**Background**

Hospital, food and veterinary laboratories run colour-reaction tests in 96-well microplates. Between steps every well must be emptied and refilled, and doing that by hand is slow and uneven. We make specialist laboratory instruments and sell them through dealers. We need a benchtop microplate strip washer, which empties and refills one strip of wells at a time. It is a middle-priced product, at 400 a year.

**Goals**

- Wash standard plates in strips of 12 or of 8. Laboratory staff change over themselves.
- Dose 50 to 300 µL a well, even within 5 % along a strip. Leave at most 5 µL behind.
- Offer three liquids, with 3 L of each usable. Collect 2.5 L of waste and stop before it overflows.
- Programs are set and paused at the instrument, and the plate stays visible behind a splash cover.
- Salt grows in fine passages, so staff must be able to brush them out.
- Thirty plates a day, three washes each.

**Constraints**

- Plate to ANSI/SLAS: 127.76 x 85.48 x 14.4 mm, wells at 9 mm, 0.15 kg filled.
- Instrument with the cover shut, without hoses: 500 wide, 500 deep and 220 mm high. Together with its bottles it fits a bench 750 mm deep.
- At most 15 kg with empty bottles.
- Mains of 100 to 240 V, at most 80 W, with electrical safety to IEC 61010-1.
- A trapped finger is pressed with no more than 140 N. A badly seated plate must not bend anything.
- A spilled plateful, 40 mL, stays away from the electrics.
- Liquids are water-based buffers with mild detergent. The waste may be infectious.
- We have a general machine shop, sheet-metal work, plastics fabrication, finishing and electronics assembly. Outside suppliers do moulding, casting, springs and motion parts.

**Design reasoning**

### What a strip of wells asks for

Strips of 12 lie over 63 mm of travel and strips of 8 over 99 mm, so the plate must fit both ways round. Each strip needs one dip. Thirty plates, three washes and 12 strips make 1,080 dips a day. The hard load is not the plate but a stalled drive, which may press a finger with up to 140 N, far out from the guide.

### What moves, and what drives it

| Choice | Taken | Passed over | Why |
|---|---|---|---|
| Sideways motion | plate moves under the needles | needles travel over the plate | saves over 100 mm of width that we don't need, but the lift motor rides along and both wet tubes flex over 99 mm |
| Carrier drive | toothed belt, 40 mm a turn | screw of 2 mm lead | 100 mm/s takes 150 rpm, against 3,000 |
| Lift drive | screw of 2 mm lead | belt | a belt lets the head sink without power |
| Dosing | pump and timed valve | syringe | a 12-well strip at 300 µL needs a 3.6 mL stroke and a third drive |
| Hood | routed, bonded ABS | moulded | 400 a year don't repay such large moulds |

The carrier sweeps 312 mm of a bay 398 mm wide. The spare head parks at the right.

### Carrier: little force, a long reach

Moving under 1 kg at 2 m/s² takes 2 N plus guide drag. The 0.4 N m stepper gives 2π × 0.4 / 0.04 = 63 N at stall. A finger at the carrier's front edge is 213 mm from the belt, which puts 13 N m on the guide. A long 12 mm ball block is rated at roughly 36 N m. An acetal pad on a steel strip carries the front edge when a hand presses a plate in.

Travel is 144.6 mm between stops. The twelfth strip lies 129.4 mm from home, 10.9 mm short of the stop. At home a priming trough lies under the needles.

### Lift: strong enough to dip, weak enough for a finger

The lift needs under 10 N. Its 0.25 N m stepper runs at 0.3 of its 1 A, so about 0.075 N m. With a screw efficiency of 0.3, stall force is 2π × 0.075 × 0.3 / 0.002 = 71 N. At 0.6 A it would be 141 N, over the limit. A slicker screw pushes harder, so the current is set against a force gauge. The thread's lead angle is 5.2 degrees, which holds the head without power at that friction. Guide, arm and column are reckoned for 140 N, twice the stall.

- **Guide:** 140 N under the arm's nose acts 196 mm ahead of the screw, so 27 N m. The 15 mm block bears 57.
- **Arm:** the weakest section is 9 x 6 mm, under the rear pin slot. 140 N × 88 mm / 81 mm³ = 152 MPa, under the 240 MPa or so at which 6061-T6 yields.
- **Column:** 140 N × 222 mm on a 10 x 32 mm section gives 18 MPa, and the arm's 25.5 mm sideways offset adds about 7.

Travel is 28.2 mm. The carrier crosses with the lift at home: suction tips pass 8.6 mm over a seated plate and go down 19 mm to wash. At 2.6 mm they would run into a plate that lies on the screw heads beside the nest, 7.6 mm too high. Both axes stand on one milled plate, so the two guides stay true to each other whatever the sheet-metal base does. The pad under the carrier is screwed to its height over the deck.

### A head that gives way

The head hangs by two pins in open slots. If its needles land on a plate, it rises 10.4 mm at washing depth, and 18 mm if the plate lies on the screw heads beside the nest. The slots guide it for 19; slots for 12 would let it off there. Only its own weight of about 0.9 N, plus the pull of the tubes, rests on the needles. Pins of 5 and 4 mm make it fit one way round.

Each well gets a 1.4 mm suction needle and a 0.8 mm dispense needle. The dispense gallery is 4.7 x 3 mm, 14 mm², six times the 12 needle bores together (2.4 mm²). That helps to keep the strip even. Screw plugs at both ends of each gallery come out for brushing.

### Liquids in, waste out

Three normally closed valves meet in a collector. A 0.6 L/min pump and a fourth valve follow. Waste is drawn through a check valve into its bottle. The air goes on through a trap, the vacuum pump and a silencer. It can carry germs into the room, so the trap's membrane holds back 0.2 µm; whether one so fine passes enough air to empty the wells is to be tested.

The pump can draw 0.5 bar, and a relief valve opens at 0.2. With 0.92 E (t/r)^2.5 (r/L) and 500 MPa for crept HDPE, the waste bottle's 4 mm wall buckles near 0.9 bar. A 1.5 mm wall, enough for a supply bottle, would go near 0.07. But the waste stopper fits every bottle, so all four have the 4 mm wall; that leaves about 3.3 L usable and costs about 1.1 kg.

### Pieces and how they are made

| Pieces | Material | Process | What it asks |
|---|---|---|---|
| Base, bay wall, rear panel | steel DC01, 1.5 and 1.2 | laser, powder; wall and panel folded | pressed-in nuts, bare earth points |
| Valve shelf | stainless 304, 1.5 | laser, fold | stands below the wet fittings |
| Cheeks, liners, top panel, screen wedge | ABS | routed, painted | tongues and recesses to bond in |
| Deck | PVC, 10 | routed | inserts from below |
| Lid | clear blue acrylic, 4 | laser, hot bent | one wide bend |
| Drive plate, column, slider, arms | aluminium 6061-T6 | milled, anodised | shallow locating grooves |
| Carrier | acetal | milled | nest for both plate directions |
| Heads, collector | acrylic | milled, bonded | straight bores, open galleries |
| Needles; pins | stainless 316; 303 | cut; turned | a shoulder sets needle height |
| Bottles | HDPE | blow moulded | well-rounded heel and shoulder; thick necks are bored out |
| Stoppers, caps | PP | turned | deep thread needs no unscrewing mould |

Motors, guides, belt, pumps, valves, trap, supply, screen, lid switch and floats are bought.

### Spills and wires

The wall's slot starts 2 mm above the deck. Spread over 397 x 175.5 mm, 40 mL stands 0.6 mm deep. Leaks fall through slots in the base, and the supply stands on 10 mm risers. No wire moves with an axis; only the head's two tubes flex.

### Building it and getting back in

1. Build both axes on their plate, tension the belt, and screw the plate to the base.
2. Add bay wall, deck and carrier, then valves, pumps and supply.
3. Fit the rear panel complete with ports and boards. Lay tubes and wires.
4. Lower the bonded hood, screw the lid switch to its left liner, then hang lid, arm and head.

For service the hood comes off by six screws below, four behind, the four in the fixed hinge leaves and the two of the lid switch, which stays behind on its lead. The carrier comes off by two screws from above.

### Check against the brief

| Target | Verdict |
|---|---|
| Strips of 12 and 8; changeover | met; tube ties must be opened and renewed |
| 50 to 300 µL, within 5 % | to be tested; 50 µL in eight wells takes only 40 ms of valve time |
| 5 µL left | to be tested; tip height is taught for each plate type |
| 3 L usable of each liquid | met, about 3.3 L above the empty float |
| 2.5 L of waste | met, float trips near 2.8 L; it fills before one supply bottle is empty |
| Set and pause at the instrument | setting met with the lid shut; missed with it open, as it then lies over the screen; pausing met, as opening the lid pauses too |
| Plate visible; passages brushable | met for the plate and the head's galleries; the 0.5 mm needle bores take only a wire, to be tested |
| Thirty plates a day | to be tested; the acetal nut runs 41 m a day, 1,080 dips of 2 × 19 mm |
| 500 x 500 x 220 mm | met: 448 x 446 x 189, over pull and trap |
| 750 mm bench | met, about 650 |
| 15 kg | not shown yet: the estimate is 14.4 kg, 14.0 for the pieces, bottles included, and 0.4 for tubes and wires. It counts the boards bare and takes assumed weights for bought parts, so the 0.6 kg in hand is to be proved by weighing a complete instrument |
| 80 W | to be tested; pumps, two valves, fan and screen take 36 W |
| IEC 61010-1 | to be tested |
| 140 N on a finger | carrier met, 63 N; lift met by the sum, 71 N at 0.3 A, and to be tested with the force gauge |
| Badly seated plate | met where needles come down on it, by the floating head: the screw heads beside the nest can prop a plate up by 7.6 mm, and the head then rises 10.4 + 7.6 = 18 mm of the guided 19. To be tested where the plate crosses under the needles, as they clear a propped one by only 8.6 - 7.6 = 1 mm |
| 40 mL spill | met on the deck; to be tested for what splashes into the slot or runs through it along the carrier's arm |
| Middle price | not costed |

There is no stop button, and without a lid switch only the mains switch at the rear would stop the drives while the lid is open. The arm's lower edge is 6 mm wide, so a pinch is sharp even within the force limit. So a reed switch on the left liner opens as the lid lifts its magnet away. It drops a relay that feeds both motor drivers, and the program pauses. A plunger could be held down by a finger; the reed switch can't. How far the lid rises before it opens is to be tested. Once the lid is shut, the lift homes before the carrier does, as the needles may still stand in the wells.

Open points:

- Holding up release: trials of the lid switch's opening point, the lift's force, the trap membrane's air flow and the needles' height over a propped plate.
- For the buyer: is it enough that programs are set with the lid shut? If not, a place for the screen clear of the open lid has to be worked out; the model doesn't have one.

design.py (build123d, millimetres) builds the pieces and their assembly, and ends with product, the parts list, where each made piece names the folder of its shop programs. Its other words: bodies: what moves as one, the first standing still; joins: how the copies of a body hold; joints: a tree, each at 0 in the pose drawn; holds_by: the pair that keeps a setting, or hand, or load; lifts_off: kept on by its weight, or free to be pulled out; stops: copies that meet at the end of a range; couples: gears, screws, belts and cables; cables: drawn only; order: each copy with the way it comes from, and how far; show: about six seconds of the product at work; carries: the load of its use; yearly: how many are made in a year; spec: the ratings, loads, sizes and flows of such a product; drives: what moves each axis; tools: tool points with their payload. Part 1 of 4:

FILE: design.py
"""Microplate strip washer: a carrier slides a 96-well plate under a comb of needles that dips into one strip at a time."""

import math

from build123d import *


# Threads: pitch and clearance hole
PITCH = {2.5: 0.45, 3: 0.5, 4: 0.7, 5: 0.8, 8: 1, 10: 1}
CLEAR = {2.5: 2.9, 3: 3.4, 4: 4.5, 5: 5.5}
LOOSE = 5  # for M4 screws that join bent, bonded or acrylic pieces
CLINCH = {3: (4.2, 6.3, 1.5), 4: (5.4, 7.9, 2)}  # shank, body, height
INSERT_LENGTH, INSERT_HOLE = {3: 6, 4: 8}, {3: (4, 7.5), 4: (5, 9.5)}  # hole: diameter, depth
TAP_DEPTH = {2.5: 6.2, 3: 8, 4: 9}  # blind holes
SINK = {d: 2.24 * d + 0.04 for d in CLEAR}  # for ISO 10642 heads

# Housing
WIDTH, DEPTH, HEIGHT = 448, 382, 163
FLOOR = 10  # top of the base
BASE_T, PANEL_T, BRACKET_T = 1.5, 1.2, 1.5  # sheet
UNDER = FLOOR - BASE_T
GAP, CUT_GAP, PANEL_GAP, SEAT_PLAY, LEAD_IN = 0.2, 0.3, 0.5, 0.1, 0.4  # beside milled, laser-cut and bent pieces; in a locating groove; on a bore
DATUM_PLAY = 0.05  # round a milled piece in the pocket that locates it
GUIDE_PLAY = 0.15  # beside a bought rail or guide block, which is pushed against the rear shoulder as its screws are tightened
CHEEK_T, LINER_T, CHEEK_WALL, CHEEK_RIM, CHEEK_EDGE = 17, 10, 3.5, 10, 2
LINER_SEAT, LINER_R, TONGUE = 2, 2, (3, 2)  # the liner lies in a recess of its cheek, the top panel's tongue (long, thick) in a groove
CHEEK_H, NOSE_R, REBATE, TOE_H = HEIGHT - FLOOR, 35, 5, 11
INSIDE = WIDTH / 2 - CHEEK_T  # half the width between the cheeks
BAY_HALF, BAY_Y = INSIDE + LINER_SEAT - LINER_T, 176
CHEEK_X = WIDTH / 2 - CHEEK_T / 2
CHEEK_SCREW_Y, CHEEK_SCREW_Z = (40, BAY_Y, 340), (35, 135)
VENT_AT, VENT_SIZE, VENT_PITCH, VENT_COUNT = (292, 80), (3, 16), (12, 22), (8, 2)
TOP_T = 4
CEILING = HEIGHT - TOP_T
DECK_T, DECK_EDGE = 10, 2
DECK_Z = FLOOR + DECK_T
STRIP_AT, STRIP_SIZE, STRIP_T = (-52, 50), (192, 11), 1.5  # it lies flush in the deck, and is stiff enough to be tumbled
LONG_SLOT_AT, LONG_SLOT = (0, 32.5), (238, 21)
LIFT_SLOT_W, LIFT_SLOT_TOP, SLOT_R = 20, 104.5, 5  # it runs down into the long slot, so the slider meets no sill
TUBE_X, SUCTION_Z, DISPENSE_Z, GROMMET_HOLE = -131, 86, 73, 9
REAR_Y, REAR_HALF, EDGE_BREAK = DEPTH + PANEL_T, INSIDE - 1, 0.3  # the rear panel's outer face, half its flanges' length, and the chamfer on its open edges

# Screen
BEZEL_AT, BEZEL_SIZE, BEZEL_FRONT, BEZEL_SINK, BEZEL_SLOPE, BEZEL_R = (91, 212), (182, 163), 2.3, 2, 9, 5
GLASS, GLASS_T, GLASS_R, GLASS_SINK = (162, 142), 1.8, 8, 2
MODULE, MODULE_PLAY, WINDOW_R = (153, 118, 11), 1, 3.2
SCREEN = Pos(0, 0, BEZEL_FRONT) * Rot(BEZEL_SLOPE, 0, 0) * Pos(0, BEZEL_SIZE[1] / 2 / math.cos(math.radians(BEZEL_SLOPE)), 0)
BEZEL = Pos(*BEZEL_AT, HEIGHT - BEZEL_SINK)

# Lid: sizes from the hinges' axis, with the lid shut
LID_W, LID_T, LID_DROP, LID_GAP = 412, 4, 140, 1
HINGE_X, HINGE_SIZE, HINGE_HOLES, HINGE_LEAF, HINGE_RISE, KNUCKLE_D, KNUCKLE_MID, HINGE_PIN = 137, 50, 30, 6, 7, 12, 24, 5
HINGE_Z = HEIGHT + HINGE_RISE
LID_PROFILE = [(-LID_GAP, -HINGE_RISE - LID_T / 2), (LID_T / 2 - BAY_Y, -HINGE_RISE - LID_T / 2), (LID_T / 2 - BAY_Y, -HINGE_RISE - LID_DROP)]
PULL_LENGTH, PULL_LEG, PULL_LIP, PULL_T, PULL_HOLES, PULL_HOLE_UP = 84, 20, 15, 4, 68, 12
PULL_Z = -HINGE_RISE - LID_DROP + 6
HINGE_SCREW_X = [side * HINGE_X + half * HINGE_HOLES / 2 for side in (-1, 1) for half in (-1, 1)]
HINGE_SCREW_Y = BAY_Y + HINGE_HOLES / 2
# Open, the lid's bend lies on the screen's wedge; shut, its front leaf meets the liners.
BEND_ARM = (BAY_Y - NOSE_R, HINGE_RISE + NOSE_R)
WEDGE_OFF = (BEZEL_AT[1] - BAY_Y) * -math.sin(math.radians(BEZEL_SLOPE)) + (BEZEL_FRONT - BEZEL_SINK - HINGE_RISE) * math.cos(math.radians(BEZEL_SLOPE))
LID_OPEN = 180 - BEZEL_SLOPE + math.degrees(math.atan2(BEND_ARM[1], BEND_ARM[0]) - math.asin((NOSE_R + WEDGE_OFF) / math.hypot(*BEND_ARM)))
LID_SHUT = LID_OPEN + math.degrees((REBATE - LID_T) / (HINGE_RISE + LID_DROP))
LID = Pos(0, BAY_Y, HINGE_Z) * Rot(-LID_OPEN, 0, 0)

# Lid switch: it lies on the left liner, under a magnet of the same size on the lid
REED, REED_HOLES, REED_AT, REED_X = (14, 23, 6), 15, (60, 143), -190  # REED_AT: y and z of the switch; REED_X: magnet, and grommet of the lead
GROMMETS = [(TUBE_X, SUCTION_Z), (TUBE_X, DISPENSE_Z), (REED_X, REED_AT[1])]

# Carrier: x as it stands at home, y from its middle
CARRIER_Y, CARRIER_Z, CARRIER_T = 90, 30, 12
CARRIER_LEFT, CARRIER_STEP, CARRIER_RIGHT, CARRIER_WIDE, CARRIER_NARROW, CARRIER_R = -20, 106, 147, 148, 102, 12
MICROPLATE, FIRST_ROW = (127.76, 85.48), 11.24  # ANSI/SLAS 1 and 4: outline, within 0.5; wells of row A from the long edge
NEST_X, NEST_LONG, NEST_SHORT, NEST_DEPTH, NEST_R = 10, 128.6, 86.3, 5, 1.5  # takes the microplate either way round
NEST_LEAD, NEST_SLOPE = 2, 30  # the rim's lead-in: its width, and its angle from the upright
NEST_LEAD_H = NEST_LEAD / math.tan(math.radians(NEST_SLOPE))
LEDGE, LEDGE_H, CORNER_R = 8, 1, 3
TROUGH_X, TROUGH, TROUGH_DEPTH = -5, (10, 132), 9
LOCATOR_W, LOCATOR_T, LOCATOR_BACK = 7, 0.5, 5.5
LOCATORS = [(NEST_X + NEST_LONG + LOCATOR_BACK, -35, 0), (NEST_X + NEST_LONG + LOCATOR_BACK, 35, 0), (88, NEST_LONG / 2 + LOCATOR_BACK, 90)]  # x, y, turn
LOCATOR_PROFILE = [(2.8, LOCATOR_T / 2), (-3.2, LOCATOR_T / 2), (-5.3, -4.2)]
PAD_X, PAD_D, PAD_SOLE, PAD_STEM, PAD_STEM_L, PAD_RELIEF = 4.5, 8, 5, 5, 10, (3.9, 1.6)  # screwed down onto the strip, then locked
PAD_H = CARRIER_Z - DECK_Z
MARK_AT, MARK = (62, -70), (5, 1)

# Carrier drive
PLATE_T, SEAT = 6, 1
PLATE_TOP = FLOOR + PLATE_T
PLATE_X, PLATE_Y = (-142, 160), (195, 256)
MGN12 = dict(rail=(12, 8), cbore=4.5, block=(27, 45.4, 13), under=3, holes=(20, 20), deep=3.5)
MGN15 = dict(rail=(15, 10), cbore=4.5, block=(32, 58.8, 16), under=4, holes=(25, 25), deep=4)
RAIL_X, RAIL_Y, RAIL_Z, RAIL_LENGTH = -4, 205, PLATE_TOP - SEAT, 220
RAIL_HOLES = [25 * k for k in range(-4, 5)]
STOP_D, STOP_H, STOP_SPIGOT = 10, 3.5, (5.9, 3)  # the spigot stands in the rail's counterbore
ARM_X, ARM_W, ARM_T, ARM_Y, ARM_RIB = 64, 68, 5, (120, 240.5), 3
ARM_Z = RAIL_Z + MGN12["block"][2]
ARM_TOP = ARM_Z + ARM_T
CARRIER_RANGE = [RAIL_X + RAIL_HOLES[end] + way * (STOP_D + MGN12["block"][1]) / 2 - ARM_X for end, way in ((0, 1), (-1, -1))]
CARRIER_SCREWS = [(x, CARRIER_Y + LOCATORS[2][1]) for x in (50, LOCATORS[2][0])]  # from above; the second holds the rear locator too
BELT_Y, BELT_W, BELT_T, BELT_PITCH, BELT_LENGTH, PULLEY_TEETH, PULLEY_D = 229, 6, 1.2, 2, 560, 20, 12.2  # GT2
PULLEY_X, PULLEY_Z = 135, ARM_TOP + BELT_T + PULLEY_D / 2
IDLER_X = PULLEY_X - (BELT_LENGTH - PULLEY_TEETH * BELT_PITCH) / 2
NEMA_SIZE, NEMA_HOLES, NEMA_PILOT, NEMA_SHAFT = 42, 31, 22, 5  # NEMA 17
MOTOR_Y, MOTOR_LENGTH, PULLEY_OFF, HUB_D, HUB_L = 243, 40, 3, 16, 7.5
BRACKET_W, BRACKET_SCREWS, BRACKET_SLIDE = 46, [(PULLEY_X + side * 12, 219) for side in (-1, 1)], 6
BRACKET_PROFILE = [(-32, BRACKET_T / 2), (-BRACKET_T / 2, BRACKET_T / 2), (-BRACKET_T / 2, 47)]
IDLER_W, POST, POST_SCREWS = 10, (24, 10, 33), 14
POST_Y = BELT_Y + IDLER_W / 2 + 1 + POST[1] / 2
CLAMP_X, CLAMP, CLAMP_SCREWS, CLAMP_GRIP, CLAMP_TEETH = 52, (26, 20, 4), 13, 0.2, 11
CHANNEL_W, GROOVE_DEPTH = BELT_W + 0.4, BELT_T + 0.6
FLAG_T, FLAG_X, FLAG_W, FLAG_SCREWS, FLAG_Y = 0.8, 87, 18, 10, 236
OPTO, OPTO_HOLES, OPTO_EAR, OPTO_AT = (24.5, 6.3, 10.8), 19, 3, (94, 242)
FLAG_PROFILE = [(-3.5, FLAG_T / 2), (OPTO_AT[1] - FLAG_Y, FLAG_T / 2), (OPTO_AT[1] - FLAG_Y, -13)]

# Wash heads: x across from the middle, z from the underside
WELL_PITCH, HEAD_W, HEAD_H, HEAD_END, HEAD_R, HEAD_EDGE = 9, 20, 25, 14.5, 1.5, 1
HEAD_Z, HEAD_FLOAT = 76, 19
# Each needle stands against the shoulder of its seat, and a feed hole leads on into its gallery (x, z of its axis; depth from the head's right side).
# The suction port's sill lies under its gallery's floor, so the gallery empties into the waste tube
SUCTION = dict(x=1.5, d=1.4, wall=0.15, out=16, seat=9, feed=1.2, gallery=(1.5, 12.5), depth=10.5, port=12)
DISPENSE = dict(x=3.5, d=0.8, wall=0.15, out=12.5, seat=3, feed=0.6, gallery=(4.8, 5), depth=7, port=5)
NEEDLE_PLAY, FINE_LEAD_IN = 0.05, 0.25
# A gallery is too long to drill through: its ends are bored and its middle milled, under a bonded cover of its own, so that no seam parts buffer from waste
GALLERY_H, GALLERY_END, GALLERY_BORE_L = 3, 18, 20  # the milled part stops so far from each end, and the bore reaches so far in
COVER_T, COVER_LEDGE, COVER_PLAY = 2, 1.5, 0.3
COVER_SEAT = COVER_T + CUT_GAP  # the thickest sheet stays clear of the head arm
# Flush screw plugs close the galleries at both ends, and come out for brushing; their O-rings are squeezed by a fifth
PLUG_D, PLUG_NECK, PLUG_SEAT, PLUG_RING = 4, 5.2, 6.8, (5, 1)
PLUG_NECK_L, PLUG_HEAD_L, PLUG_THREAD_L, PLUG_TAP_L, PLUG_RELIEF_L = 1.4, 2, 8, 10, 1.6
PLUG_LEAD_L, PLUG_LEAD_SLOPE = 0.5, 20  # the neck begins with a cone that is thinner than the O-ring's bore, so the ring slides on uncut
PLUG_DEPTH = PLUG_NECK_L + PLUG_HEAD_L
NIPPLE_D, NIPPLE_BORE, NIPPLE_SEAT, NIPPLE_OUT, NIPPLE_BARB, NIPPLE_COLLAR, NIPPLE_PLAY = 3.5, 2.5, 6, 8, 4.2, 5, 0.1
WEIGHT, WEIGHT_X, WEIGHT_SCREWS = (11, 72, 2.5), 3, 59
PIN_SPAN, PIN_Z, PIN_HEAD, PIN_THREAD, PIN_RELIEF, PIN_SLOT = 80, 20, (3, 2), 7.2, (2.2, 1.1), (1, 0.8)  # head: over the shank's diameter, high
PIN_D, KEY_D = 4, 5  # the thick front pin doesn't enter the rear slot, so a head hangs one way round only
HOLDER_X, HOLDER_T, HOLDER_Y, HOLDER_Z, HOLDER_PLAY = 5, 6, (42, 172.5), (85, 101), 0.15
SPAN_PLAY = 0.7  # the front slot locates the head; the rear one has this play over a flat floor, so the head still floats when its acrylic is warm and wet
EAR_W, EAR_H, EAR_R = 16, 15, (2, 4.5)  # the slots run on up through ears, and keep a head whose needles land on the plate; radii at tip and root
TAIL_Y, TAIL_Z, TAIL_SCREW_Y, GUSSET_Y, GUSSET_R = 155, (83, 96), (161, 168.5), (141, 148), 6
PIN_L = HOLDER_T + HOLDER_PLAY
HEAD = Pos(HOLDER_X - (HOLDER_T + HOLDER_PLAY + HEAD_W) / 2, CARRIER_Y, HEAD_Z)
SPARE = Pos(180, 103, DECK_Z + HEAD_H) * Rot(180, 0, 0)

# Lift behind the wall
SLIDER_W, SLIDER_Y, SLIDER_Z, BEAM_Z = 14, (157, 283), 83.5, (82, 101)  # SLIDER_Z: the guide block's middle
HEEL_Y, HEEL_R, CHANNEL_DEPTH = 244, 7.5, 1.5  # the slider's deep rear end, whose channel takes the guide block
SCREW_X, SCREW_Y, SCREW_D, SCREW_LEAD, SCREW_LENGTH = -14, 238, 8, 2, 70
LUG_X, LUG_W, LUG_Z = -26, 28, (BEAM_Z[0], 92)
NUT_D, NUT_FLANGE, NUT_LENGTH, NUT_HOLES = 10.2, (22, 3.5), 15, 16
LIFT_Y, LIFT_RAIL_X, LIFT_RAIL_LENGTH = 264, HOLDER_X + SLIDER_W / 2 - CHANNEL_DEPTH + MGN15["block"][2], 98
COLUMN, COLUMN_TOP, COLUMN_SCREWS, COLUMN_RELIEF = (10, 32), 115, 18, 4  # COLUMN_TOP: the motor plate's underside
COLUMN_X = LIFT_RAIL_X - SEAT + COLUMN[0] / 2
LIFT_RAIL_Z, LIFT_HOLES = COLUMN_TOP - LIFT_RAIL_LENGTH / 2, [-43 + 40 * k for k in range(3)]
LIFT_RANGE = [LIFT_RAIL_Z + LIFT_HOLES[0] + (STOP_D + MGN15["block"][1]) / 2 - SLIDER_Z, COLUMN_TOP - MGN15["block"][1] / 2 - SLIDER_Z]
TABLE_X, TABLE_Y, LIFT_MOTOR_LENGTH = (-44, COLUMN_X + COLUMN[0] / 2 + 4), (215, LIFT_Y + COLUMN[1] / 2 + 4), 34
SHUTTER_W, SHUTTER_T, SHUTTER_Y, SHUTTER_SCREW_Y = 26, 1, BAY_Y + PANEL_T + 1, (186, 194)  # it keeps the slot over the slider shut to fingers
SHUTTER_PROFILE = [(21, SHUTTER_T / 2), (SHUTTER_T / 2, SHUTTER_T / 2), (SHUTTER_T / 2, 32)]
VANE_SCREWS, VANE_W, VANE_TOP = 20, 8, COLUMN_TOP - 5.5
LIFT_OPTO_X = LUG_X - FLAG_T / 2

# Fluid side
SHELF_X, SHELF_Y, SHELF_TOP, SHELF_FOOT, SHELF_NOTCH = (-197, -42), (196, 352), 61, 16, (-76, 258)
SHELF_PROFILE = [(SHELF_X[0] + SHELF_FOOT, BRACKET_T / 2), (SHELF_X[0] + BRACKET_T / 2, BRACKET_T / 2), (SHELF_X[0] + BRACKET_T / 2, SHELF_TOP - FLOOR - BRACKET_T / 2),
                 (SHELF_X[1] - BRACKET_T / 2, SHELF_TOP - FLOOR - BRACKET_T / 2), (SHELF_X[1] - BRACKET_T / 2, BRACKET_T / 2), (SHELF_X[1] - SHELF_FOOT, BRACKET_T / 2)]
VALVE_D, VALVE_H, VALVE_HOLES, BARB_L, PORT_UP = 22, 52, 14, 10, DISPENSE_Z - SHELF_TOP
SELECTOR_X, SELECTOR_Y, DOSER_AT = (-176, -138, -100), 330, (-92, 212)
COLLECTOR_AT, COLLECTOR, COLLECTOR_HOLES = (SELECTOR_X[1], 280), (24, 20), 12
PUMP_AT, PUMP, PUMP_PORTS, PUMP_HOLES = (-63, 292), (32, 40, 32), 16, 24
VACUUM_AT, VACUUM_HOLES, VACUUM_PORT, MOUNT_D, MOUNT_H = (66, 316), (88, 48), (-48, 14, 58), 12, 12
# On the rear panel, as x and z: three elbows over the selector valves, the waste port, the exhaust, and outside the trap
SUPPLY_PORTS, WASTE_PORT, EXHAUST_PORT = [(x, 122) for x in SELECTOR_X], (SELECTOR_X[0] + 19, SUCTION_Z), (-16, 34)
PORTS = [*SUPPLY_PORTS, WASTE_PORT, EXHAUST_PORT]
PORT_HOLE, PORT_FLANGE, PORT_THREAD, HOSE_BARB, ELBOW_IN, ELBOW_D, CHECK_L, EXHAUST_L = 10.5, 4, 9, (6, 12), 13, 8, 20, 8
TRAP_AT, TRAP_HEAD, TRAP_BOWL, TRAP_HOLES, TRAP_SPIGOT = (-41, 122), (36, 28, 36), (34, 60), 20, (8, 3)
RELIEF = Pos(-TRAP_HEAD[0] / 2, 0, TRAP_HEAD[2] / 4)  # the trap's gauge port, behind its membrane

# Electrics
SUPPLY_AT, SUPPLY, SUPPLY_HOLES = (183, 266.5), (30, 129, 97), 77
RISER = (SUPPLY[0], 20, 10)  # two of them lift the supply off a wet floor
SUPPLY_Z = FLOOR + RISER[2]
EARTH_AT, BOND_AT, REAR_EARTH_AT, WALL_EARTH_AT, LOCK_T, TERMINAL_T = (182, 347), (141, 300), (188, 40), (134, BAY_Y + 10), 0.5, 0.8
INLET_AT, INLET_CUT, INLET_HOLES = (150, 52), (47.5, 27.5), 40  # IEC 60320 C14
INLET_TABS = (-14, 0, 14)  # live, earth, neutral
FAN_AT, FAN, FAN_HOLES = (70, 52), (60, 15), 50
TRAY_X, TRAY_TOP, TRAY_SCREWS, STANDOFF_L = (-35, 165), 100, [(x, 90) for x in (-20, 65, 150)], 10
TRAY_PROFILE = [(-84, -BRACKET_T / 2), (-BRACKET_T / 2, -BRACKET_T / 2), (-BRACKET_T / 2, -17.5)]
BOARD_T, BOARD_Z, BOARD_SIZE, BOARD_HOLES, BOARD_R = 1.6, TRAY_TOP - BRACKET_T + STANDOFF_L, (94, 76), (85, 62), 2
DRIVE_BOARD_AT, MAIN_BOARD_AT = (16, 342), (114, 342)
DRIVE_PLUGS = {"valve 1": (-42, 20), "valve 2": (-42, 10), "valve 3": (-42, 0), "valve 4": (-42, -10), "liquid pump": (-42, -20), "vacuum pump": (-30, -33),
               "fan": (-20, -33), "lift motor": (-5, -33), "carrier motor": (12, -33), "supply": (30, -31), "link": (40, 4), "lid switch": (-30, 12)}
MAIN_PLUGS = {"link": (-40, 4), "lift switch": (-28, -33), "carrier switch": (-12, -33), "screen": (22, -33), **{f"level {k + 1}": (-3 + 11 * k, 14) for k in range(4)}}
USB_X, USB_CUT = -22, (14, 13)  # USB type B
SOCKETS, SOCKET_HOLE = [(MAIN_BOARD_AT[0] - 16 + 20 * k, 140) for k in range(4)], 8.5

# Holes in the base
FEET, FOOT_WEB, NUT_ROOM = [(x, y) for x in (-160, 160) for y in (35, 355)], 3, (10, 5)
DECK_SCREWS = [(x, y) for x in (-145, 0, 145) for y in (18, 158)]
CHEEK_SCREWS = [(side * CHEEK_X, y) for side in (-1, 1) for y in CHEEK_SCREW_Y]
WALL_SCREWS = [(x, BAY_Y + 10) for x in (-180, -60, 60, 180)]
REAR_SCREWS = [(x, DEPTH - 9) for x in (-180, -60, 20, 180)]
PLATE_SCREWS = [(-130, 203), (140, 203), (-70, 244), (60, 244)]
SHELF_SCREWS = [(SHELF_X[0] + 9, 210), (SHELF_X[0] + 9, 340), (SHELF_X[1] - 9, 270), (SHELF_X[1] - 9, 340)]
ACCESS_D = 7  # under the screws of selector valves, collector and pump; a leak drains out there too
# Spills fall through to the bench: by slots under the deck's rear and side joints and behind the wall's foot, and by two windows under the deck
DRAIN, DRAIN_PITCH, DRAIN_ROWS, SIDE_DRAIN_Y = (20, 4), 45, (BAY_Y, BAY_Y + 18), (25, 70, 115, 155)
WINDOWS, WINDOW = [(side * 96, 98) for side in (-1, 1)], (168, 96)
WALL_PROFILE = [(17, PANEL_T / 2), (PANEL_T / 2, PANEL_T / 2), (PANEL_T / 2, CEILING - FLOOR - PANEL_T / 2), (24, CEILING - FLOOR - PANEL_T / 2)]
REAR_PROFILE = [(-17, PANEL_T / 2), (PANEL_T / 2, PANEL_T / 2), (PANEL_T / 2, CEILING - FLOOR - PANEL_T / 2), (-13, CEILING - FLOOR - PANEL_T / 2)]

# Bottles
BOTTLES = [(x, 555) for x in (-275, -90, 57, 210)]  # waste, two wash buffers, rinse water
BOTTLE_D, BOTTLE_WALL, BOTTLE_FLOOR, BOTTLE_HEEL, SHOULDER_Z, SHOULDER_R, NECK_Z, NECK_D, NECK_TOP, NECK_PITCH = 140, 4, 3.6, 14, 297, 22, 307, 66.6, 347, 6  # the waste stopper fits every bottle, so each wall bears the pump's vacuum
NECK_BORE = 59.6  # the thick neck is bored out after blowing
CAP_D, CAP_H, CAP_TOP, CAP_EDGE = 76, 42, 2.5, 2
CAP_BORE, CAP_ROOT, CAP_LAND = 71.4, 71, (-25, -10)  # its mouth and the thread's relief; the thread's root; where the thread starts and ends
RIDGE_H, RIDGE_ROOT, RIDGE_ANGLE, RIDGE_TURNS, RIDGE_Z = 1.7, 3, 60, 1.75, 332  # the threads of neck and cap overlap by 1.2 a side, with 0.5 of play
RIDGE_FLANK = math.tan(math.radians(RIDGE_ANGLE / 2))
GASKET_T, GASKET_SQUEEZE, GASKET_BORE = 2, 0.3, 53.5  # it is stretched into the spigot's groove
STOPPER_FLANGE, STOPPER_BOSS, STOPPER_SPIGOT, STOPPER_GROOVE = (NECK_D, 3), (52, 10), (56, 4), 54
STOPPER_Z = NECK_TOP + GASKET_T - GASKET_SQUEEZE
CAP_Z, CAP_HOLE = STOPPER_Z + STOPPER_FLANGE[1], STOPPER_BOSS[0] + 0.6
STOPPER_TOP = CAP_Z + STOPPER_BOSS[1]
CAP_GROOVE_Z = RIDGE_Z - CAP_Z + RIDGE_FLANK * (CAP_ROOT - NECK_D) / 2  # the lower flank of the cap's groove bears on the neck's thread
FLOAT_AT, FLOAT_HOLE, CAP_PORTS, FITTING_THREAD = (-13, 0), 8.2, [(8, -11), (8, 11)], 16
FULL_STEM = 150  # the waste bottle's float trips before the level reaches the drop tube, whose air would blow the waste into foam
O_RING, O_RING_SEAT = (8, 1.5), (12, 1.2)  # bore and cord; its counterbore squeezes it by a fifth

# The way a hole or a screw faces
ABOVE, BELOW, FRONT, REAR, LEFT, RIGHT = Rot(0, 0, 0), Rot(180, 0, 0), Rot(90, 0, 0), Rot(-90, 0, 0), Rot(0, -90, 0), Rot(0, 90, 0)
STANDING, HANGING = (Align.CENTER, Align.CENTER, Align.MIN), (Align.CENTER, Align.CENTER, Align.MAX)


def grid(centre, across, along):
    """The corners of a rectangle of holes; a size of 0 gives a pair."""
    return sorted({(centre[0] + i * across / 2, centre[1] + j * along / 2) for i in (-1, 1) for j in (-1, 1)})


def level(places, z):
    return [(x, y, z) for x, y in places]


def upright(places, y):
    return [(x, y, z) for x, z in places]


def holes(side, places, d, depth):
    with Locations(*(Pos(*p) * side for p in places)):
        Hole(d / 2, depth)


def blind_threads(side, places, d):
    """A thread, and the core hole that runs on under it."""
    holes(side, places, d, TAP_DEPTH[d])
    holes(side, places, d - PITCH[d], TAP_DEPTH[d] + 2 * PITCH[d])


def seats(side, places, d, depth, lead_in=LEAD_IN):
    """Bores that take a piece, with a lead-in."""
    with Locations(*(Pos(*p) * side for p in places)):
        CounterSinkHole(d / 2, d / 2 + lead_in, depth, 90)


def countersinks(side, places, d, depth):
    with Locations(*(Pos(*p) * side for p in places)):
        CounterSinkHole(CLEAR[d] / 2, SINK[d] / 2, depth, 90)


def bent_section(plane, middle, t, r):
    """The edge of a bent sheet, from the corners of its middle line."""
    corners = [Vector(*p) for p in middle]
    ways = [(b - a).normalized() for a, b in zip(corners, corners[1:])]
    normals = [Vector(-w.Y, w.X) for w in ways]
    mitres = [normals[0], *((m + n) / (1 + m.dot(n)) for m, n in zip(normals, normals[1:])), normals[-1]]
    left, right = ([p + m * (side * t / 2) for p, m in zip(corners, mitres)] for side in (1, -1))
    with BuildSketch(plane) as section:
        with BuildLine():
            Polyline(*right, *left[::-1], close=True)
        make_face()
        for k in range(1, len(corners) - 1):
            inner, outer = (left[k], right[k]) if ways[k - 1].cross(ways[k]).Z > 0 else (right[k], left[k])
            fillet(section.vertices().sort_by_distance(inner)[0], r)
            fillet(section.vertices().sort_by_distance(outer)[0], r + t)
    return section.sketch


def half_section(points):
    """A turned piece's outline, as radius and height."""
    with BuildSketch(Plane.XZ) as section:
        with BuildLine():
            Polyline(*points, close=True)
        make_face()
    return section.sketch


PLATE_HOLES = dict(rail=[(RAIL_X + x, RAIL_Y) for x in RAIL_HOLES[1:-1]], stop=[(RAIL_X + RAIL_HOLES[end], RAIL_Y) for end in (0, -1)],
                   opto=grid(OPTO_AT, 0, OPTO_HOLES), post=grid((IDLER_X, POST_Y), POST_SCREWS, 0), column=grid((COLUMN_X, LIFT_Y), 0, COLUMN_SCREWS))
ARM_HOLES = dict(block=grid((ARM_X, RAIL_Y), *MGN12["holes"]), clamp=grid((CLAMP_X, BELT_Y), 0, CLAMP_SCREWS), flag=grid((FLAG_X, FLAG_Y), FLAG_SCREWS, 0))
TABLE_HOLES = dict(motor=grid((SCREW_X, SCREW_Y), NEMA_HOLES, NEMA_HOLES), opto=grid((LIFT_OPTO_X, LIFT_Y), OPTO_HOLES, 0))
SHELF_HOLES = dict(selector=[p for x in SELECTOR_X for p in grid((x, SELECTOR_Y), 0, VALVE_HOLES)], doser=grid(DOSER_AT, VALVE_HOLES, 0),
                   collector=grid(COLLECTOR_AT, COLLECTOR_HOLES, COLLECTOR_HOLES)[::3], pump=grid(PUMP_AT, 0, PUMP_HOLES))
MOUNTS, TRAP_SCREWS, SUPPLY_SCREWS = grid(VACUUM_AT, *VACUUM_HOLES), grid(TRAP_AT, 0, TRAP_HOLES), grid(SUPPLY_AT, 0, SUPPLY_HOLES)
EAR_SCREWS = [(side * CHEEK_X, z) for side in (-1, 1) for z in CHEEK_SCREW_Z]
REED_SCREWS = grid(REED_AT, REED_HOLES, 0)
STANDOFFS = [*grid(DRIVE_BOARD_AT, *BOARD_HOLES), *grid(MAIN_BOARD_AT, *BOARD_HOLES)]
LIFT_BLOCK_SCREWS = grid((LIFT_Y, SLIDER_Z), *MGN15["holes"])
VANE_Z = sum(LUG_Z) / 2
COLLECTOR_PORTS = [(side, (x * COLLECTOR[0] / 2, y * COLLECTOR[0] / 2, PORT_UP)) for side, x, y in ((LEFT, -1, 0), (REAR, 0, 1), (RIGHT, 1, 0), (FRONT, 0, -1))]


# ---------------------------------------------------------------- housing


def make_base():
    with BuildPart() as base:
        with BuildSketch():
            with Locations((0, DEPTH / 2 + 0.5)):
                RectangleRounded(WIDTH - 4, DEPTH - 5, 5)
            with Locations(*WINDOWS):
                RectangleRounded(*WINDOW, 10, mode=Mode.SUBTRACT)
            with Locations(*((0, y) for y in DRAIN_ROWS)):
                with GridLocations(DRAIN_PITCH, 0, 9, 1):
                    SlotOverall(*DRAIN, mode=Mode.SUBTRACT)
            with Locations(*((side * BAY_HALF, y) for side in (-1, 1) for y in SIDE_DRAIN_Y)):
                SlotOverall(*DRAIN, rotation=90, mode=Mode.SUBTRACT)
        extrude(amount=BASE_T)
        holes(ABOVE, level(CHEEK_SCREWS + WALL_SCREWS + REAR_SCREWS + SHELF_SCREWS, BASE_T), LOOSE, BASE_T)
        holes(ABOVE, level(PLATE_SCREWS + MOUNTS, BASE_T), CLEAR[4], BASE_T)
        holes(ABOVE, level(SHELF_HOLES["selector"] + SHELF_HOLES["collector"] + SHELF_HOLES["pump"], BASE_T), ACCESS_D, BASE_T)
        holes(ABOVE, level(DECK_SCREWS + SUPPLY_SCREWS, BASE_T), CLEAR[3], BASE_T)
        holes(ABOVE, level(FEET, BASE_T), CLINCH[4][0], BASE_T)
        holes(ABOVE, level([EARTH_AT, BOND_AT], BASE_T), 4, BASE_T)
    return base.part


def make_bay_wall():
    with BuildPart() as wall:
        extrude(bent_section(Plane.YZ, WALL_PROFILE, PANEL_T, PANEL_T), amount=INSIDE - PANEL_GAP, both=True)
        with BuildSketch(Plane.XZ) as slots:
            with Locations((LONG_SLOT_AT[0], LONG_SLOT_AT[1] - FLOOR)):
                RectangleRounded(*LONG_SLOT, SLOT_R)
            with Locations((HOLDER_X, LIFT_SLOT_TOP - FLOOR)):
                RectangleRounded(LIFT_SLOT_W, LIFT_SLOT_TOP - LONG_SLOT_AT[1], SLOT_R, align=(Align.CENTER, Align.MAX))
            fillet([slots.vertices().sort_by_distance((HOLDER_X + side * LIFT_SLOT_W / 2, LONG_SLOT_AT[1] + LONG_SLOT[1] / 2 - FLOOR))[0] for side in (-1, 1)], 2)
        extrude(amount=-PANEL_T, mode=Mode.SUBTRACT)
        holes(FRONT, [(x, 0, z - FLOOR) for x, z in GROMMETS], GROMMET_HOLE, PANEL_T)
        holes(ABOVE, [(x, y - BAY_Y, PANEL_T) for x, y in WALL_SCREWS], CLINCH[4][0], PANEL_T)
        holes(ABOVE, [(WALL_EARTH_AT[0], WALL_EARTH_AT[1] - BAY_Y, PANEL_T)], 4, PANEL_T)
        holes(ABOVE, [(x, HINGE_SCREW_Y - BAY_Y, CEILING - FLOOR) for x in HINGE_SCREW_X], CLINCH[4][0], PANEL_T)
    return wall.part


def make_rear_panel():
    def on_panel(places):
        return [(x, PANEL_T, z - FLOOR) for x, z in places]

    with BuildPart() as panel:
        extrude(bent_section(Plane.YZ, REAR_PROFILE, PANEL_T, PANEL_T), amount=REAR_HALF, both=True)
        with BuildSketch(Plane.XZ):
            with Locations((0, (CEILING - FLOOR) / 2)):
                RectangleRounded(WIDTH - 4, CEILING - FLOOR - 14, 4)
        extrude(amount=-PANEL_T)
        with BuildSketch(Plane.XZ):
            with Locations((INLET_AT[0], INLET_AT[1] - FLOOR)):
                RectangleRounded(*INLET_CUT, 1)
            with Locations((MAIN_BOARD_AT[0] + USB_X, BOARD_Z + BOARD_T + 5.5 - FLOOR)):
                RectangleRounded(*USB_CUT, 1)
            for row in range(-4, 5):
                with Locations((FAN_AT[0], FAN_AT[1] - FLOOR + 6 * row)):
                    SlotOverall(2 * round(math.sqrt(28**2 - (6 * row) ** 2)), 4)
        extrude(amount=-PANEL_T, mode=Mode.SUBTRACT)
        holes(REAR, on_panel(PORTS), PORT_HOLE, PANEL_T)
        holes(REAR, on_panel([TRAP_AT]), TRAP_SPIGOT[0] + PANEL_GAP, PANEL_T)
        holes(REAR, on_panel(TRAP_SCREWS), CLEAR[3], PANEL_T)
        holes(REAR, on_panel(SOCKETS), SOCKET_HOLE, PANEL_T)
        holes(REAR, on_panel([REAR_EARTH_AT]), 4, PANEL_T)
        holes(REAR, on_panel(EAR_SCREWS + TRAY_SCREWS), LOOSE, PANEL_T)
        holes(REAR, on_panel(grid(FAN_AT, FAN_HOLES, FAN_HOLES)), CLEAR[5], PANEL_T)
        holes(REAR, on_panel(grid(INLET_AT, 0, INLET_HOLES)), CLINCH[3][0], PANEL_T)
        holes(ABOVE, [(x, y - DEPTH, PANEL_T) for x, y in REAR_SCREWS], CLINCH[4][0], PANEL_T)
    return panel.part


def liner_outline(play=0, past=0):
    """Grown by the play, and run on so far past the cheek's foot and front."""
    front, top = REBATE - play, CHEEK_H - REBATE + play
    with BuildSketch() as outline:
        with Locations((front, -past)):
            Rectangle(BAY_Y - PANEL_GAP + play - front, top + past, align=Align.MIN)
        fillet(outline.vertices().sort_by_distance((0, CHEEK_H))[0], NOSE_R - REBATE + play)
        fillet(outline.vertices().sort_by_distance((BAY_Y, CHEEK_H))[0], LINER_R + play)
        with Locations((-past, -past)):
            Rectangle(2 * REBATE + past, TOE_H + play + past, align=Align.MIN)
        fillet(outline.vertices().sort_by_distance((front, TOE_H + play))[0], LINER_R - play)
    return outline.sketch


def make_left_cheek():
    """Lies on its outer face: x runs to the rear, y upward."""
    feet, back = [(y, 0, CHEEK_T / 2) for y in CHEEK_SCREW_Y], [(DEPTH, z - FLOOR, CHEEK_T / 2) for z in CHEEK_SCREW_Z]
    with BuildPart() as cheek:
        with BuildSketch() as outline:
            Rectangle(DEPTH, CHEEK_H, align=Align.MIN)
            fillet(outline.vertices().sort_by_distance((0, CHEEK_H))[0], NOSE_R)
        extrude(amount=CHEEK_T)
        fillet(cheek.edges().group_by(Axis.Z)[0], CHEEK_EDGE)
        with BuildSketch(Plane.XY.offset(CHEEK_T)) as hollow:
            with Locations((CHEEK_RIM, CHEEK_RIM)):
                Rectangle(DEPTH - 2 * CHEEK_RIM, CHEEK_H - 2 * CHEEK_RIM, align=Align.MIN)
            fillet(hollow.vertices().sort_by_distance((0, CHEEK_H))[0], NOSE_R - CHEEK_RIM)
            with Locations((BAY_Y, CHEEK_H / 2)):
                Rectangle(CHEEK_RIM + 2, CHEEK_H, mode=Mode.SUBTRACT)
            corners = [(x, y) for x in (CHEEK_RIM, BAY_Y - 6, BAY_Y + 6, DEPTH - CHEEK_RIM) for y in (CHEEK_RIM, CHEEK_H - CHEEK_RIM) if (x, y) != (CHEEK_RIM, CHEEK_H - CHEEK_RIM)]
            fillet([hollow.vertices().sort_by_distance(p)[0] for p in corners], 8)
            with Locations(*((x, -7) for x, _, _ in feet[::2]), *((x + 7, y) for x, y, _ in back)):
                Circle(20, mode=Mode.SUBTRACT)
        extrude(amount=CHEEK_WALL - CHEEK_T, mode=Mode.SUBTRACT)
        extrude(Plane.XY.offset(CHEEK_T) * liner_outline(SEAT_PLAY, 5), amount=-LINER_SEAT, mode=Mode.SUBTRACT)
        with BuildSketch(Plane.XY.offset(CHEEK_T)):
            with Locations((DEPTH, CEILING - FLOOR + (TONGUE[1] + SEAT_PLAY) / 2)):
                SlotCenterToCenter(2 * (DEPTH - BAY_Y), TONGUE[1] + SEAT_PLAY)
        extrude(amount=-TONGUE[0] - GAP, mode=Mode.SUBTRACT)
        with BuildSketch():
            with Locations(VENT_AT):
                with GridLocations(*VENT_PITCH, *VENT_COUNT):
                    SlotOverall(VENT_SIZE[1], VENT_SIZE[0], rotation=90)
        extrude(amount=CHEEK_WALL, mode=Mode.SUBTRACT)
        seats(FRONT, feet, *INSERT_HOLE[4])
        seats(RIGHT, back, *INSERT_HOLE[4])
    return cheek.part


def make_right_cheek():
    with BuildPart() as cheek:
        add(make_left_cheek())
        mirror(about=Plane.YZ, mode=Mode.REPLACE)
    return cheek.part


def make_liner():
    """The bay's side; set back from the cheek's edge, it makes the lid's ledge."""
    with BuildPart() as liner:
        extrude(liner_outline(), amount=LINER_T)
        holes(ABOVE, [(y, z - FLOOR, LINER_T) for y, z in REED_SCREWS], *INSERT_HOLE[3])  # for the lid switch; the right liner's lie hidden against its cheek
    return liner.part


def make_top_panel():
    middle = (BEZEL_AT[0], BEZEL_AT[1] - BAY_Y + BEZEL_SIZE[1] / 2)
    with BuildPart() as panel:
        Box(2 * INSIDE, DEPTH - BAY_Y, TOP_T, align=(Align.CENTER, Align.MIN, Align.MIN))
        Box(2 * (INSIDE + TONGUE[0]), DEPTH - BAY_Y, TONGUE[1], align=(Align.CENTER, Align.MIN, Align.MIN))
        with BuildSketch(Plane.XY.offset(TOP_T)):
            with Locations(middle):
                RectangleRounded(BEZEL_SIZE[0] + GAP, BEZEL_SIZE[1] + GAP, BEZEL_R + GAP / 2)
        extrude(amount=-BEZEL_SINK, mode=Mode.SUBTRACT)
        with BuildSketch():
            with Locations(middle):
                RectangleRounded(MODULE[0] + 10, MODULE[1] + 14, 6)
        extrude(amount=TOP_T, mode=Mode.SUBTRACT)
        holes(ABOVE, [(x, HINGE_SCREW_Y - BAY_Y, TOP_T) for x in HINGE_SCREW_X], LOOSE, TOP_T)
    return panel.part


def make_screen_wedge():
    with BuildPart() as wedge:
        with BuildSketch():
            RectangleRounded(*BEZEL_SIZE, BEZEL_R, align=(Align.CENTER, Align.MIN))
        extrude(amount=30)
        split(bisect_by=Plane(SCREEN), keep=Keep.BOTTOM)
        with BuildSketch(Plane(SCREEN)):
            RectangleRounded(GLASS[0] + 2 * GAP, GLASS[1] + 2 * GAP, GLASS_R + GAP)
        extrude(amount=-GLASS_SINK, mode=Mode.SUBTRACT)
        with BuildSketch(Plane(SCREEN)):
            RectangleRounded(MODULE[0] + 2 * MODULE_PLAY, MODULE[1] + 2 * MODULE_PLAY, WINDOW_R)
        extrude(amount=-30, mode=Mode.SUBTRACT)
    return wedge.part


def make_deck():
    with BuildPart() as deck:
        Box(2 * (BAY_HALF - PANEL_GAP), BAY_Y - PANEL_GAP, DECK_T, align=(Align.CENTER, Align.MIN, Align.MIN))
        fillet(deck.edges().filter_by(Axis.X).group_by(Axis.Y)[0].sort_by(Axis.Z)[-1], DECK_EDGE)
        with BuildSketch(Plane.XY.offset(DECK_T)):
            with Locations(STRIP_AT):
                SlotOverall(STRIP_SIZE[0] + 2 * CUT_GAP, STRIP_SIZE[1] + 2 * CUT_GAP)
        extrude(amount=-STRIP_T, mode=Mode.SUBTRACT)
        holes(BELOW, level(DECK_SCREWS, 0), *INSERT_HOLE[3])
        holes(BELOW, level([p for p in FEET if p[1] < BAY_Y], 0), *NUT_ROOM)  # room for the feet's nuts
    return deck.part


def make_glide_strip():
    with BuildPart() as strip:
        with BuildSketch():
            SlotOverall(*STRIP_SIZE)
        extrude(amount=STRIP_T)
    return strip.part


def make_lid():
    with BuildPart() as lid:
        extrude(bent_section(Plane.YZ, LID_PROFILE, LID_T, NOSE_R - LID_T), amount=LID_W / 2, both=True)
        fillet([*lid.edges().filter_by(Axis.Z).group_by(Axis.Y)[-1], *lid.edges().filter_by(Axis.Y).group_by(Axis.Z)[0]], 2)
        holes(ABOVE, [(x, -HINGE_HOLES / 2, -HINGE_RISE) for x in HINGE_SCREW_X], LOOSE, LID_T)
        holes(FRONT, [(side * PULL_HOLES / 2, -BAY_Y, PULL_Z + PULL_HOLE_UP) for side in (-1, 1)], LOOSE, LID_T)
    return lid.part


def make_lid_pull():
    """A length of angle: the leg lies on the lid, the lip stands out."""
    with BuildPart() as pull:
        with BuildSketch(Plane.YZ):
            Rectangle(PULL_LIP, PULL_T, align=Align.MIN)
            Rectangle(PULL_T, PULL_LEG, align=Align.MIN)
        extrude(amount=PULL_LENGTH / 2, both=True)
        holes(FRONT, [(side * PULL_HOLES / 2, 0, PULL_HOLE_UP) for side in (-1, 1)], 4, PULL_T)
    return pull.part


# ---------------------------------------------------------------- carrier and heads


def nest_outline(inset, corner):
    """Two microplates at right angles."""
    with BuildSketch() as nest:
        with Locations((NEST_X + inset, 0)):
            Rectangle(NEST_SHORT - 2 * inset, NEST_LONG - inset, align=(Align.MIN, Align.CENTER))
            Rectangle(NEST_LONG - 2 * inset, NEST_SHORT - 2.5 * inset, align=(Align.MIN, Align.CENTER))
        left, middle, right = nest.vertices().group_by(Axis.X)
        front, *noses, rear = middle.sort_by(Axis.Y)
        fillet([*left, *right, front, rear], corner)
        fillet([nest.vertices().sort_by_distance(nose)[0] for nose in noses], CORNER_R)
    return nest.sketch


def make_carrier():
    from_left = (Align.MIN, Align.CENTER)
    with BuildPart() as carrier:
        with BuildSketch() as outline:
            with Locations((CARRIER_LEFT, 0)):
                Rectangle(CARRIER_STEP - CARRIER_LEFT, CARRIER_WIDE, align=from_left)
                Rectangle(CARRIER_RIGHT - CARRIER_LEFT, CARRIER_NARROW, align=from_left)
            left, *others = outline.vertices().group_by(Axis.X)
            fillet([v for group in others for v in group], CORNER_R)
            fillet(outline.vertices().group_by(Axis.X)[0], CARRIER_R)
        extrude(amount=CARRIER_T)
        extrude(Plane.XY.offset(CARRIER_T) * nest_outline(0, NEST_R), amount=-NEST_DEPTH, mode=Mode.SUBTRACT)
        extrude(Plane.XY.offset(CARRIER_T) * nest_outline(LEDGE, CORNER_R), amount=-NEST_DEPTH - LEDGE_H, mode=Mode.SUBTRACT)
        extrude(Plane.XY.offset(CARRIER_T - NEST_LEAD_H) * nest_outline(0, NEST_R), amount=NEST_LEAD_H, taper=-NEST_SLOPE, mode=Mode.SUBTRACT)
        with BuildSketch(Plane.XY.offset(CARRIER_T)):
            with Locations(*(Pos(x, y) * Rot(0, 0, turn) * Pos(LOCATOR_PROFILE[1][0] + LOCATOR_T, 0) for x, y, turn in LOCATORS)):
                RectangleRounded(6, LOCATOR_W + 3, NEST_R, align=(Align.MAX, Align.CENTER))
        extrude(amount=-NEST_DEPTH, mode=Mode.SUBTRACT)
        with BuildSketch(Plane.XY.offset(CARRIER_T)):
            with Locations((TROUGH_X, 0)):
                RectangleRounded(*TROUGH, CORNER_R)
        extrude(amount=-TROUGH_DEPTH, mode=Mode.SUBTRACT)
        with BuildSketch():  # seat of the arm
            with Locations((ARM_X, ARM_Y[0] - CARRIER_Y - SEAT_PLAY / 2)):
                RectangleRounded(ARM_W + SEAT_PLAY, CARRIER_WIDE, 4, align=(Align.CENTER, Align.MIN))
        extrude(amount=ARM_TOP - CARRIER_Z, mode=Mode.SUBTRACT)
        holes(ABOVE, [(x, y - CARRIER_Y, CARRIER_T) for x, y in CARRIER_SCREWS], CLEAR[2.5], CARRIER_T)
        holes(ABOVE, [(x, y, CARRIER_T) for x, y, _ in LOCATORS[:2]], 2.5, CARRIER_T)
        holes(BELOW, [(PAD_X, STRIP_AT[1] - CARRIER_Y, 0)], PAD_STEM, CARRIER_T)
        holes(ABOVE, [(*MARK_AT, CARRIER_T)], *MARK)
    return carrier.part


def make_plate_locator():
    """Its tongue slopes like the rim, and leads the microplate into the nest."""
    with BuildPart() as locator:
        extrude(bent_section(Plane.XZ, LOCATOR_PROFILE, LOCATOR_T, LOCATOR_T), amount=LOCATOR_W / 2, both=True)
        holes(ABOVE, [(0, 0, LOCATOR_T)], CLEAR[2.5], LOCATOR_T)
    return locator.part


def make_glide_pad():
    """z = 0 is the carrier's underside."""
    r, stem, core, sole = PAD_D / 2, PAD_STEM / 2, PAD_RELIEF[0] / 2, PAD_SOLE - PAD_H
    with BuildPart() as pad:
        revolve(half_section([(0, -PAD_H), (r - 1, -PAD_H), (r, 1 - PAD_H), (r, sole), (core, sole), (core, sole + PAD_RELIEF[1]), (stem, sole + PAD_RELIEF[1]),
                              (stem, PAD_STEM_L - LEAD_IN), (stem - LEAD_IN, PAD_STEM_L), (0, PAD_STEM_L)]), Axis.Z)
        with Locations((0, 0, PAD_STEM_L)):
            Box(PAD_STEM, *PIN_SLOT, align=HANGING, mode=Mode.SUBTRACT)
    return pad.part


def needle_places(ways):
    return [(k - (ways - 1) / 2) * WELL_PITCH for k in range(ways)]


def head_length(ways):
    return (ways - 1) * WELL_PITCH + 2 * HEAD_END


def cover_size(ways, play=0):
    return head_length(ways) - 2 * (GALLERY_END - COVER_LEDGE) + play, GALLERY_H + 2 * COVER_LEDGE + play


def gallery_ends(row, ways):
    x, z = row["gallery"]
    return [(side, (x, way * head_length(ways) / 2, z)) for side, way in ((FRONT, -1), (REAR, 1))]

def manifold(ways):
    with BuildPart() as block:
        with BuildSketch(Plane.YZ):
            RectangleRounded(head_length(ways), HEAD_H, HEAD_R, align=(Align.CENTER, Align.MIN))
        extrude(amount=HEAD_W / 2, both=True)
        fillet([edge for side in (0, -1) for edge in block.edges().group_by(Axis.X)[side]], HEAD_EDGE)
        for row in (SUCTION, DISPENSE):
            (x, z), needles, port = row["gallery"], [(row["x"], y, 0) for y in needle_places(ways)], [(-HEAD_W / 2, 0, row["port"])]
            for size, depth in ((cover_size(ways, COVER_PLAY), COVER_SEAT), ((head_length(ways) - 2 * GALLERY_END, GALLERY_H), row["depth"])):
                with BuildSketch(Plane.YZ.offset(HEAD_W / 2)):
                    with Locations((0, z)):
                        SlotOverall(*size)
                extrude(amount=-depth, mode=Mode.SUBTRACT)
            for side, end in gallery_ends(row, ways):
                seats(side, [end], PLUG_SEAT, PLUG_DEPTH, FINE_LEAD_IN)
                holes(side, [end], PLUG_D, PLUG_DEPTH + PLUG_TAP_L)
                holes(side, [end], PLUG_D - PITCH[PLUG_D], GALLERY_BORE_L)
            seats(BELOW, needles, row["d"] + NEEDLE_PLAY, row["seat"], FINE_LEAD_IN)
            holes(BELOW, needles, row["feed"], z - 0.75)
            seats(LEFT, port, NIPPLE_D + NIPPLE_PLAY, NIPPLE_SEAT + 0.5)
            holes(LEFT, port, NIPPLE_BORE, HEAD_W / 2 + x)
        with BuildSketch(Plane.XY.offset(HEAD_H)):
            with Locations((WEIGHT_X, 0)):
                RectangleRounded(WEIGHT[0] + 2 * CUT_GAP, WEIGHT[1] + 2 * CUT_GAP, 2.5 + CUT_GAP)
        extrude(amount=-WEIGHT[2], mode=Mode.SUBTRACT)
        blind_threads(ABOVE, level(grid((WEIGHT_X, 0), 0, WEIGHT_SCREWS), HEAD_H - WEIGHT[2]), 2.5)
        blind_threads(RIGHT, [(HEAD_W / 2, way * PIN_SPAN / 2, PIN_Z) for way in (-1, 1)], 3)
    return block.part


def make_manifold_12():
    return manifold(12)


def make_manifold_8():
    return manifold(8)


def gallery_cover(ways):
    with BuildPart() as cover:
        with BuildSketch():
            SlotOverall(*cover_size(ways), rotation=90)
        extrude(amount=COVER_T)
    return cover.part


def make_gallery_cover_12():
    return gallery_cover(12)


def make_gallery_cover_8():
    return gallery_cover(8)


def plug_profile():
    """Radius and height from the tip up; z = 0 is the shoulder that stops on the seat's floor."""
    r, core, neck, head = PLUG_D / 2, PLUG_D / 2 - 0.7 * PITCH[PLUG_D], PLUG_NECK / 2, (PLUG_SEAT - GAP) / 2
    nose = neck - PLUG_LEAD_L * math.tan(math.radians(PLUG_LEAD_SLOPE))
    return [(core, -PLUG_THREAD_L), (r, r - core - PLUG_THREAD_L), (r, -PLUG_RELIEF_L), (core, -PLUG_RELIEF_L), (core, 0),
            (nose, 0), (neck, PLUG_LEAD_L), (neck, PLUG_NECK_L), (head, PLUG_NECK_L), (head, PLUG_DEPTH)]


def make_gallery_plug():
    with BuildPart() as plug:
        revolve(half_section([(0, -PLUG_THREAD_L), *plug_profile(), (0, PLUG_DEPTH)]), Axis.Z)
        with Locations((0, 0, PLUG_DEPTH)):
            Box(PLUG_SEAT, *PIN_SLOT, align=HANGING, mode=Mode.SUBTRACT)
    return plug.part


def needle(row):
    """From the tip up to its seat's shoulder, ground to length. Glue is wicked in from below once it stands there."""
    with BuildPart() as tube:
        with BuildSketch():
            Circle(row["d"] / 2)
            Circle(row["d"] / 2 - row["wall"], mode=Mode.SUBTRACT)
        extrude(amount=row["out"] + row["seat"])
    return tube.part


def make_suction_needle():
    return needle(SUCTION)


def make_dispense_needle():
    return needle(DISPENSE)


def make_nipple():
    """For silicone tube 3 x 6."""
    r, bore, collar = NIPPLE_D / 2, NIPPLE_BORE / 2, NIPPLE_COLLAR / 2
    with BuildPart() as nipple:
        revolve(half_section([(bore, -NIPPLE_SEAT), (r - 0.2, -NIPPLE_SEAT), (r, 0.2 - NIPPLE_SEAT), (r, 0), (collar, 0), (collar, 1), (NIPPLE_BARB / 2, 1),
                              (NIPPLE_BARB / 2, NIPPLE_OUT - 3), (r - 0.1, NIPPLE_OUT), (bore, NIPPLE_OUT)]), Axis.Z)
    return nipple.part


def make_head_weight():
    with BuildPart() as weight:
        with BuildSketch():
            RectangleRounded(*WEIGHT[:2], 2.5)
        extrude(amount=WEIGHT[2])
        countersinks(ABOVE, level(grid((0, 0), 0, WEIGHT_SCREWS), WEIGHT[2]), 2.5, WEIGHT[2])
    return weight.part


def hanger_pin(d):
    r, head, top, core, relief = d / 2, (d + PIN_HEAD[0]) / 2, PIN_L + PIN_HEAD[1], PIN_RELIEF[0] / 2, PIN_RELIEF[1]
    with BuildPart() as pin:
        revolve(half_section([(0, -PIN_THREAD), (core, -PIN_THREAD), (1.5, LEAD_IN - PIN_THREAD), (1.5, -relief), (core, -relief), (core, 0), (r, 0), (r, PIN_L), (head, PIN_L), (head, top), (0, top)]), Axis.Z)
        with Locations((0, 0, top)):
            Box(2 * head, *PIN_SLOT, align=HANGING, mode=Mode.SUBTRACT)
    return pin.part


def make_head_pin():
    return hanger_pin(PIN_D)


def make_key_pin():
    return hanger_pin(KEY_D)


def make_head_arm():
    """Lies on its side: x runs to the rear from the head's middle, y upward from its underside."""
    height, pins = HOLDER_Z[1] - HOLDER_Z[0], ((-PIN_SPAN / 2, KEY_D), (PIN_SPAN / 2, PIN_D))
    (nose, end), step, (throat, heel) = (y - CARRIER_Y for y in HOLDER_Y), TAIL_Y - CARRIER_Y, (y - CARRIER_Y for y in GUSSET_Y)
    low, high = (z - HOLDER_Z[0] for z in TAIL_Z)
    flanks, tip = [x + side * EAR_W / 2 for x, _ in pins for side in (-1, 1)], height + EAR_H
    with BuildPart() as arm:
        with BuildSketch() as outline:
            with BuildLine():
                Polyline((nose, 0), (throat, 0), (heel, low), (end, low), (end, high), (step, high), (step, height), (nose, height), close=True)
            make_face()
            with Locations(*((x, height) for x, _ in pins)):
                Rectangle(EAR_W, 2 * EAR_H)
            for corners, radius in ((((nose, 0), (step, high), (step, height)), 1.5), (((throat, 0), (heel, low)), GUSSET_R),
                                    ([(x, tip) for x in flanks], EAR_R[0]), ([(x, height) for x in flanks[1:]], EAR_R[1])):
                fillet([outline.vertices().sort_by_distance(p)[0] for p in corners], radius)
            for (x, d), play in zip(pins, (HOLDER_PLAY, SPAN_PLAY)):
                with Locations((x, HEAD_Z + PIN_Z - d / 2 - HOLDER_Z[0] + height)):
                    RectangleRounded(d + play, 2 * height, d / 2, mode=Mode.SUBTRACT)
            chamfer([v for v in outline.vertices().group_by(Axis.Y)[-1] if abs(abs(v.X) - PIN_SPAN / 2) < PIN_D], 0.8)
        extrude(amount=HOLDER_T)
        blind_threads(REAR, [(y - CARRIER_Y, high, HOLDER_T / 2) for y in TAIL_SCREW_Y], 3)
    return arm.part


def make_lift_slider():
    """About the lead screw's axis, with z from the guide block's middle. The channel's rear flank holds the comb level."""
    left, right = (HOLDER_X + way * SLIDER_W / 2 - SCREW_X for way in (-1, 1))
    (front, back), heel = (y - SCREW_Y for y in SLIDER_Y), HEEL_Y - SCREW_Y
    (under, top), (low, high) = (z - SLIDER_Z for z in BEAM_Z), (z - SLIDER_Z for z in LUG_Z)
    with BuildPart() as slider:
        with BuildSketch(Plane.YZ.offset(left)) as outline:
            with BuildLine():
                Polyline((front, under), (heel, under), (heel, -top), (back, -top), (back, top), (front, top), close=True)
            make_face()
            fillet(outline.vertices().sort_by_distance((heel, under))[0], HEEL_R)
        extrude(amount=SLIDER_W)
        with Locations((left, 0, low)):
            Box(left - LUG_X + SCREW_X, LUG_W, high - low, align=(Align.MAX, Align.CENTER, Align.MIN))
        with Locations((right, LIFT_Y - SCREW_Y, 0)):
            Box(2 * CHANNEL_DEPTH, MGN15["block"][0] + GUIDE_PLAY, 2 * top, mode=Mode.SUBTRACT)
        with BuildSketch(Plane.XY.offset(under)):
            with Locations((HOLDER_X - SCREW_X, front)):
                SlotOverall(2 * (HOLDER_Y[1] - SLIDER_Y[0] + 4), HOLDER_T + SEAT_PLAY, rotation=90)
        extrude(amount=TAIL_Z[1] - BEAM_Z[0], mode=Mode.SUBTRACT)
        holes(ABOVE, [(HOLDER_X - SCREW_X, y - SCREW_Y, top) for y in TAIL_SCREW_Y], CLEAR[3], top - under)
        blind_threads(ABOVE, [(HOLDER_X - SCREW_X, y - SCREW_Y, top) for y in SHUTTER_SCREW_Y], 3)
        seats(BELOW, [(0, 0, low)], NUT_D + 0.1, high - low)
        holes(ABOVE, level(grid((0, 0), NUT_HOLES, 0), high), 3, high - low)
        holes(RIGHT, [(right, y - SCREW_Y, z - SLIDER_Z) for y, z in LIFT_BLOCK_SCREWS], CLEAR[3], SLIDER_W)
        blind_threads(LEFT, [(LUG_X - SCREW_X, way * VANE_SCREWS / 2, VANE_Z - SLIDER_Z) for way in (-1, 1)], 3)
    return slider.part


def make_slot_shutter():
    with BuildPart() as shutter:
        extrude(bent_section(Plane.YZ, SHUTTER_PROFILE, SHUTTER_T, SHUTTER_T), amount=SHUTTER_W / 2, both=True)
        holes(ABOVE, [(0, y - SHUTTER_Y, SHUTTER_T) for y in SHUTTER_SCREW_Y], CLEAR[3], SHUTTER_T)
    return shutter.part


# ---------------------------------------------------------------- bottles


def bottle_section(wall=0, floor=0):
    """Half of the outline, so far inside the skin."""
    r, neck = BOTTLE_D / 2, NECK_D / 2
    heel, shoulder, throat = (r - wall, wall), (r - wall, SHOULDER_Z - 0.75 * wall), (neck - wall, NECK_Z - 0.75 * wall)
    with BuildSketch(Plane.XZ) as section:
        with BuildLine():
            Polyline((0, floor), (r - BOTTLE_HEEL - 2, floor), (r - BOTTLE_HEEL - 0.5, wall), heel, shoulder, throat, (neck - wall, NECK_TOP), (0, NECK_TOP), close=True)
        make_face()
        for corner, radius in ((heel, BOTTLE_HEEL - wall), (shoulder, SHOULDER_R - wall), (throat, 3 + wall)):
            fillet(section.vertices().sort_by_distance(corner)[0], radius)
    return section.sketch
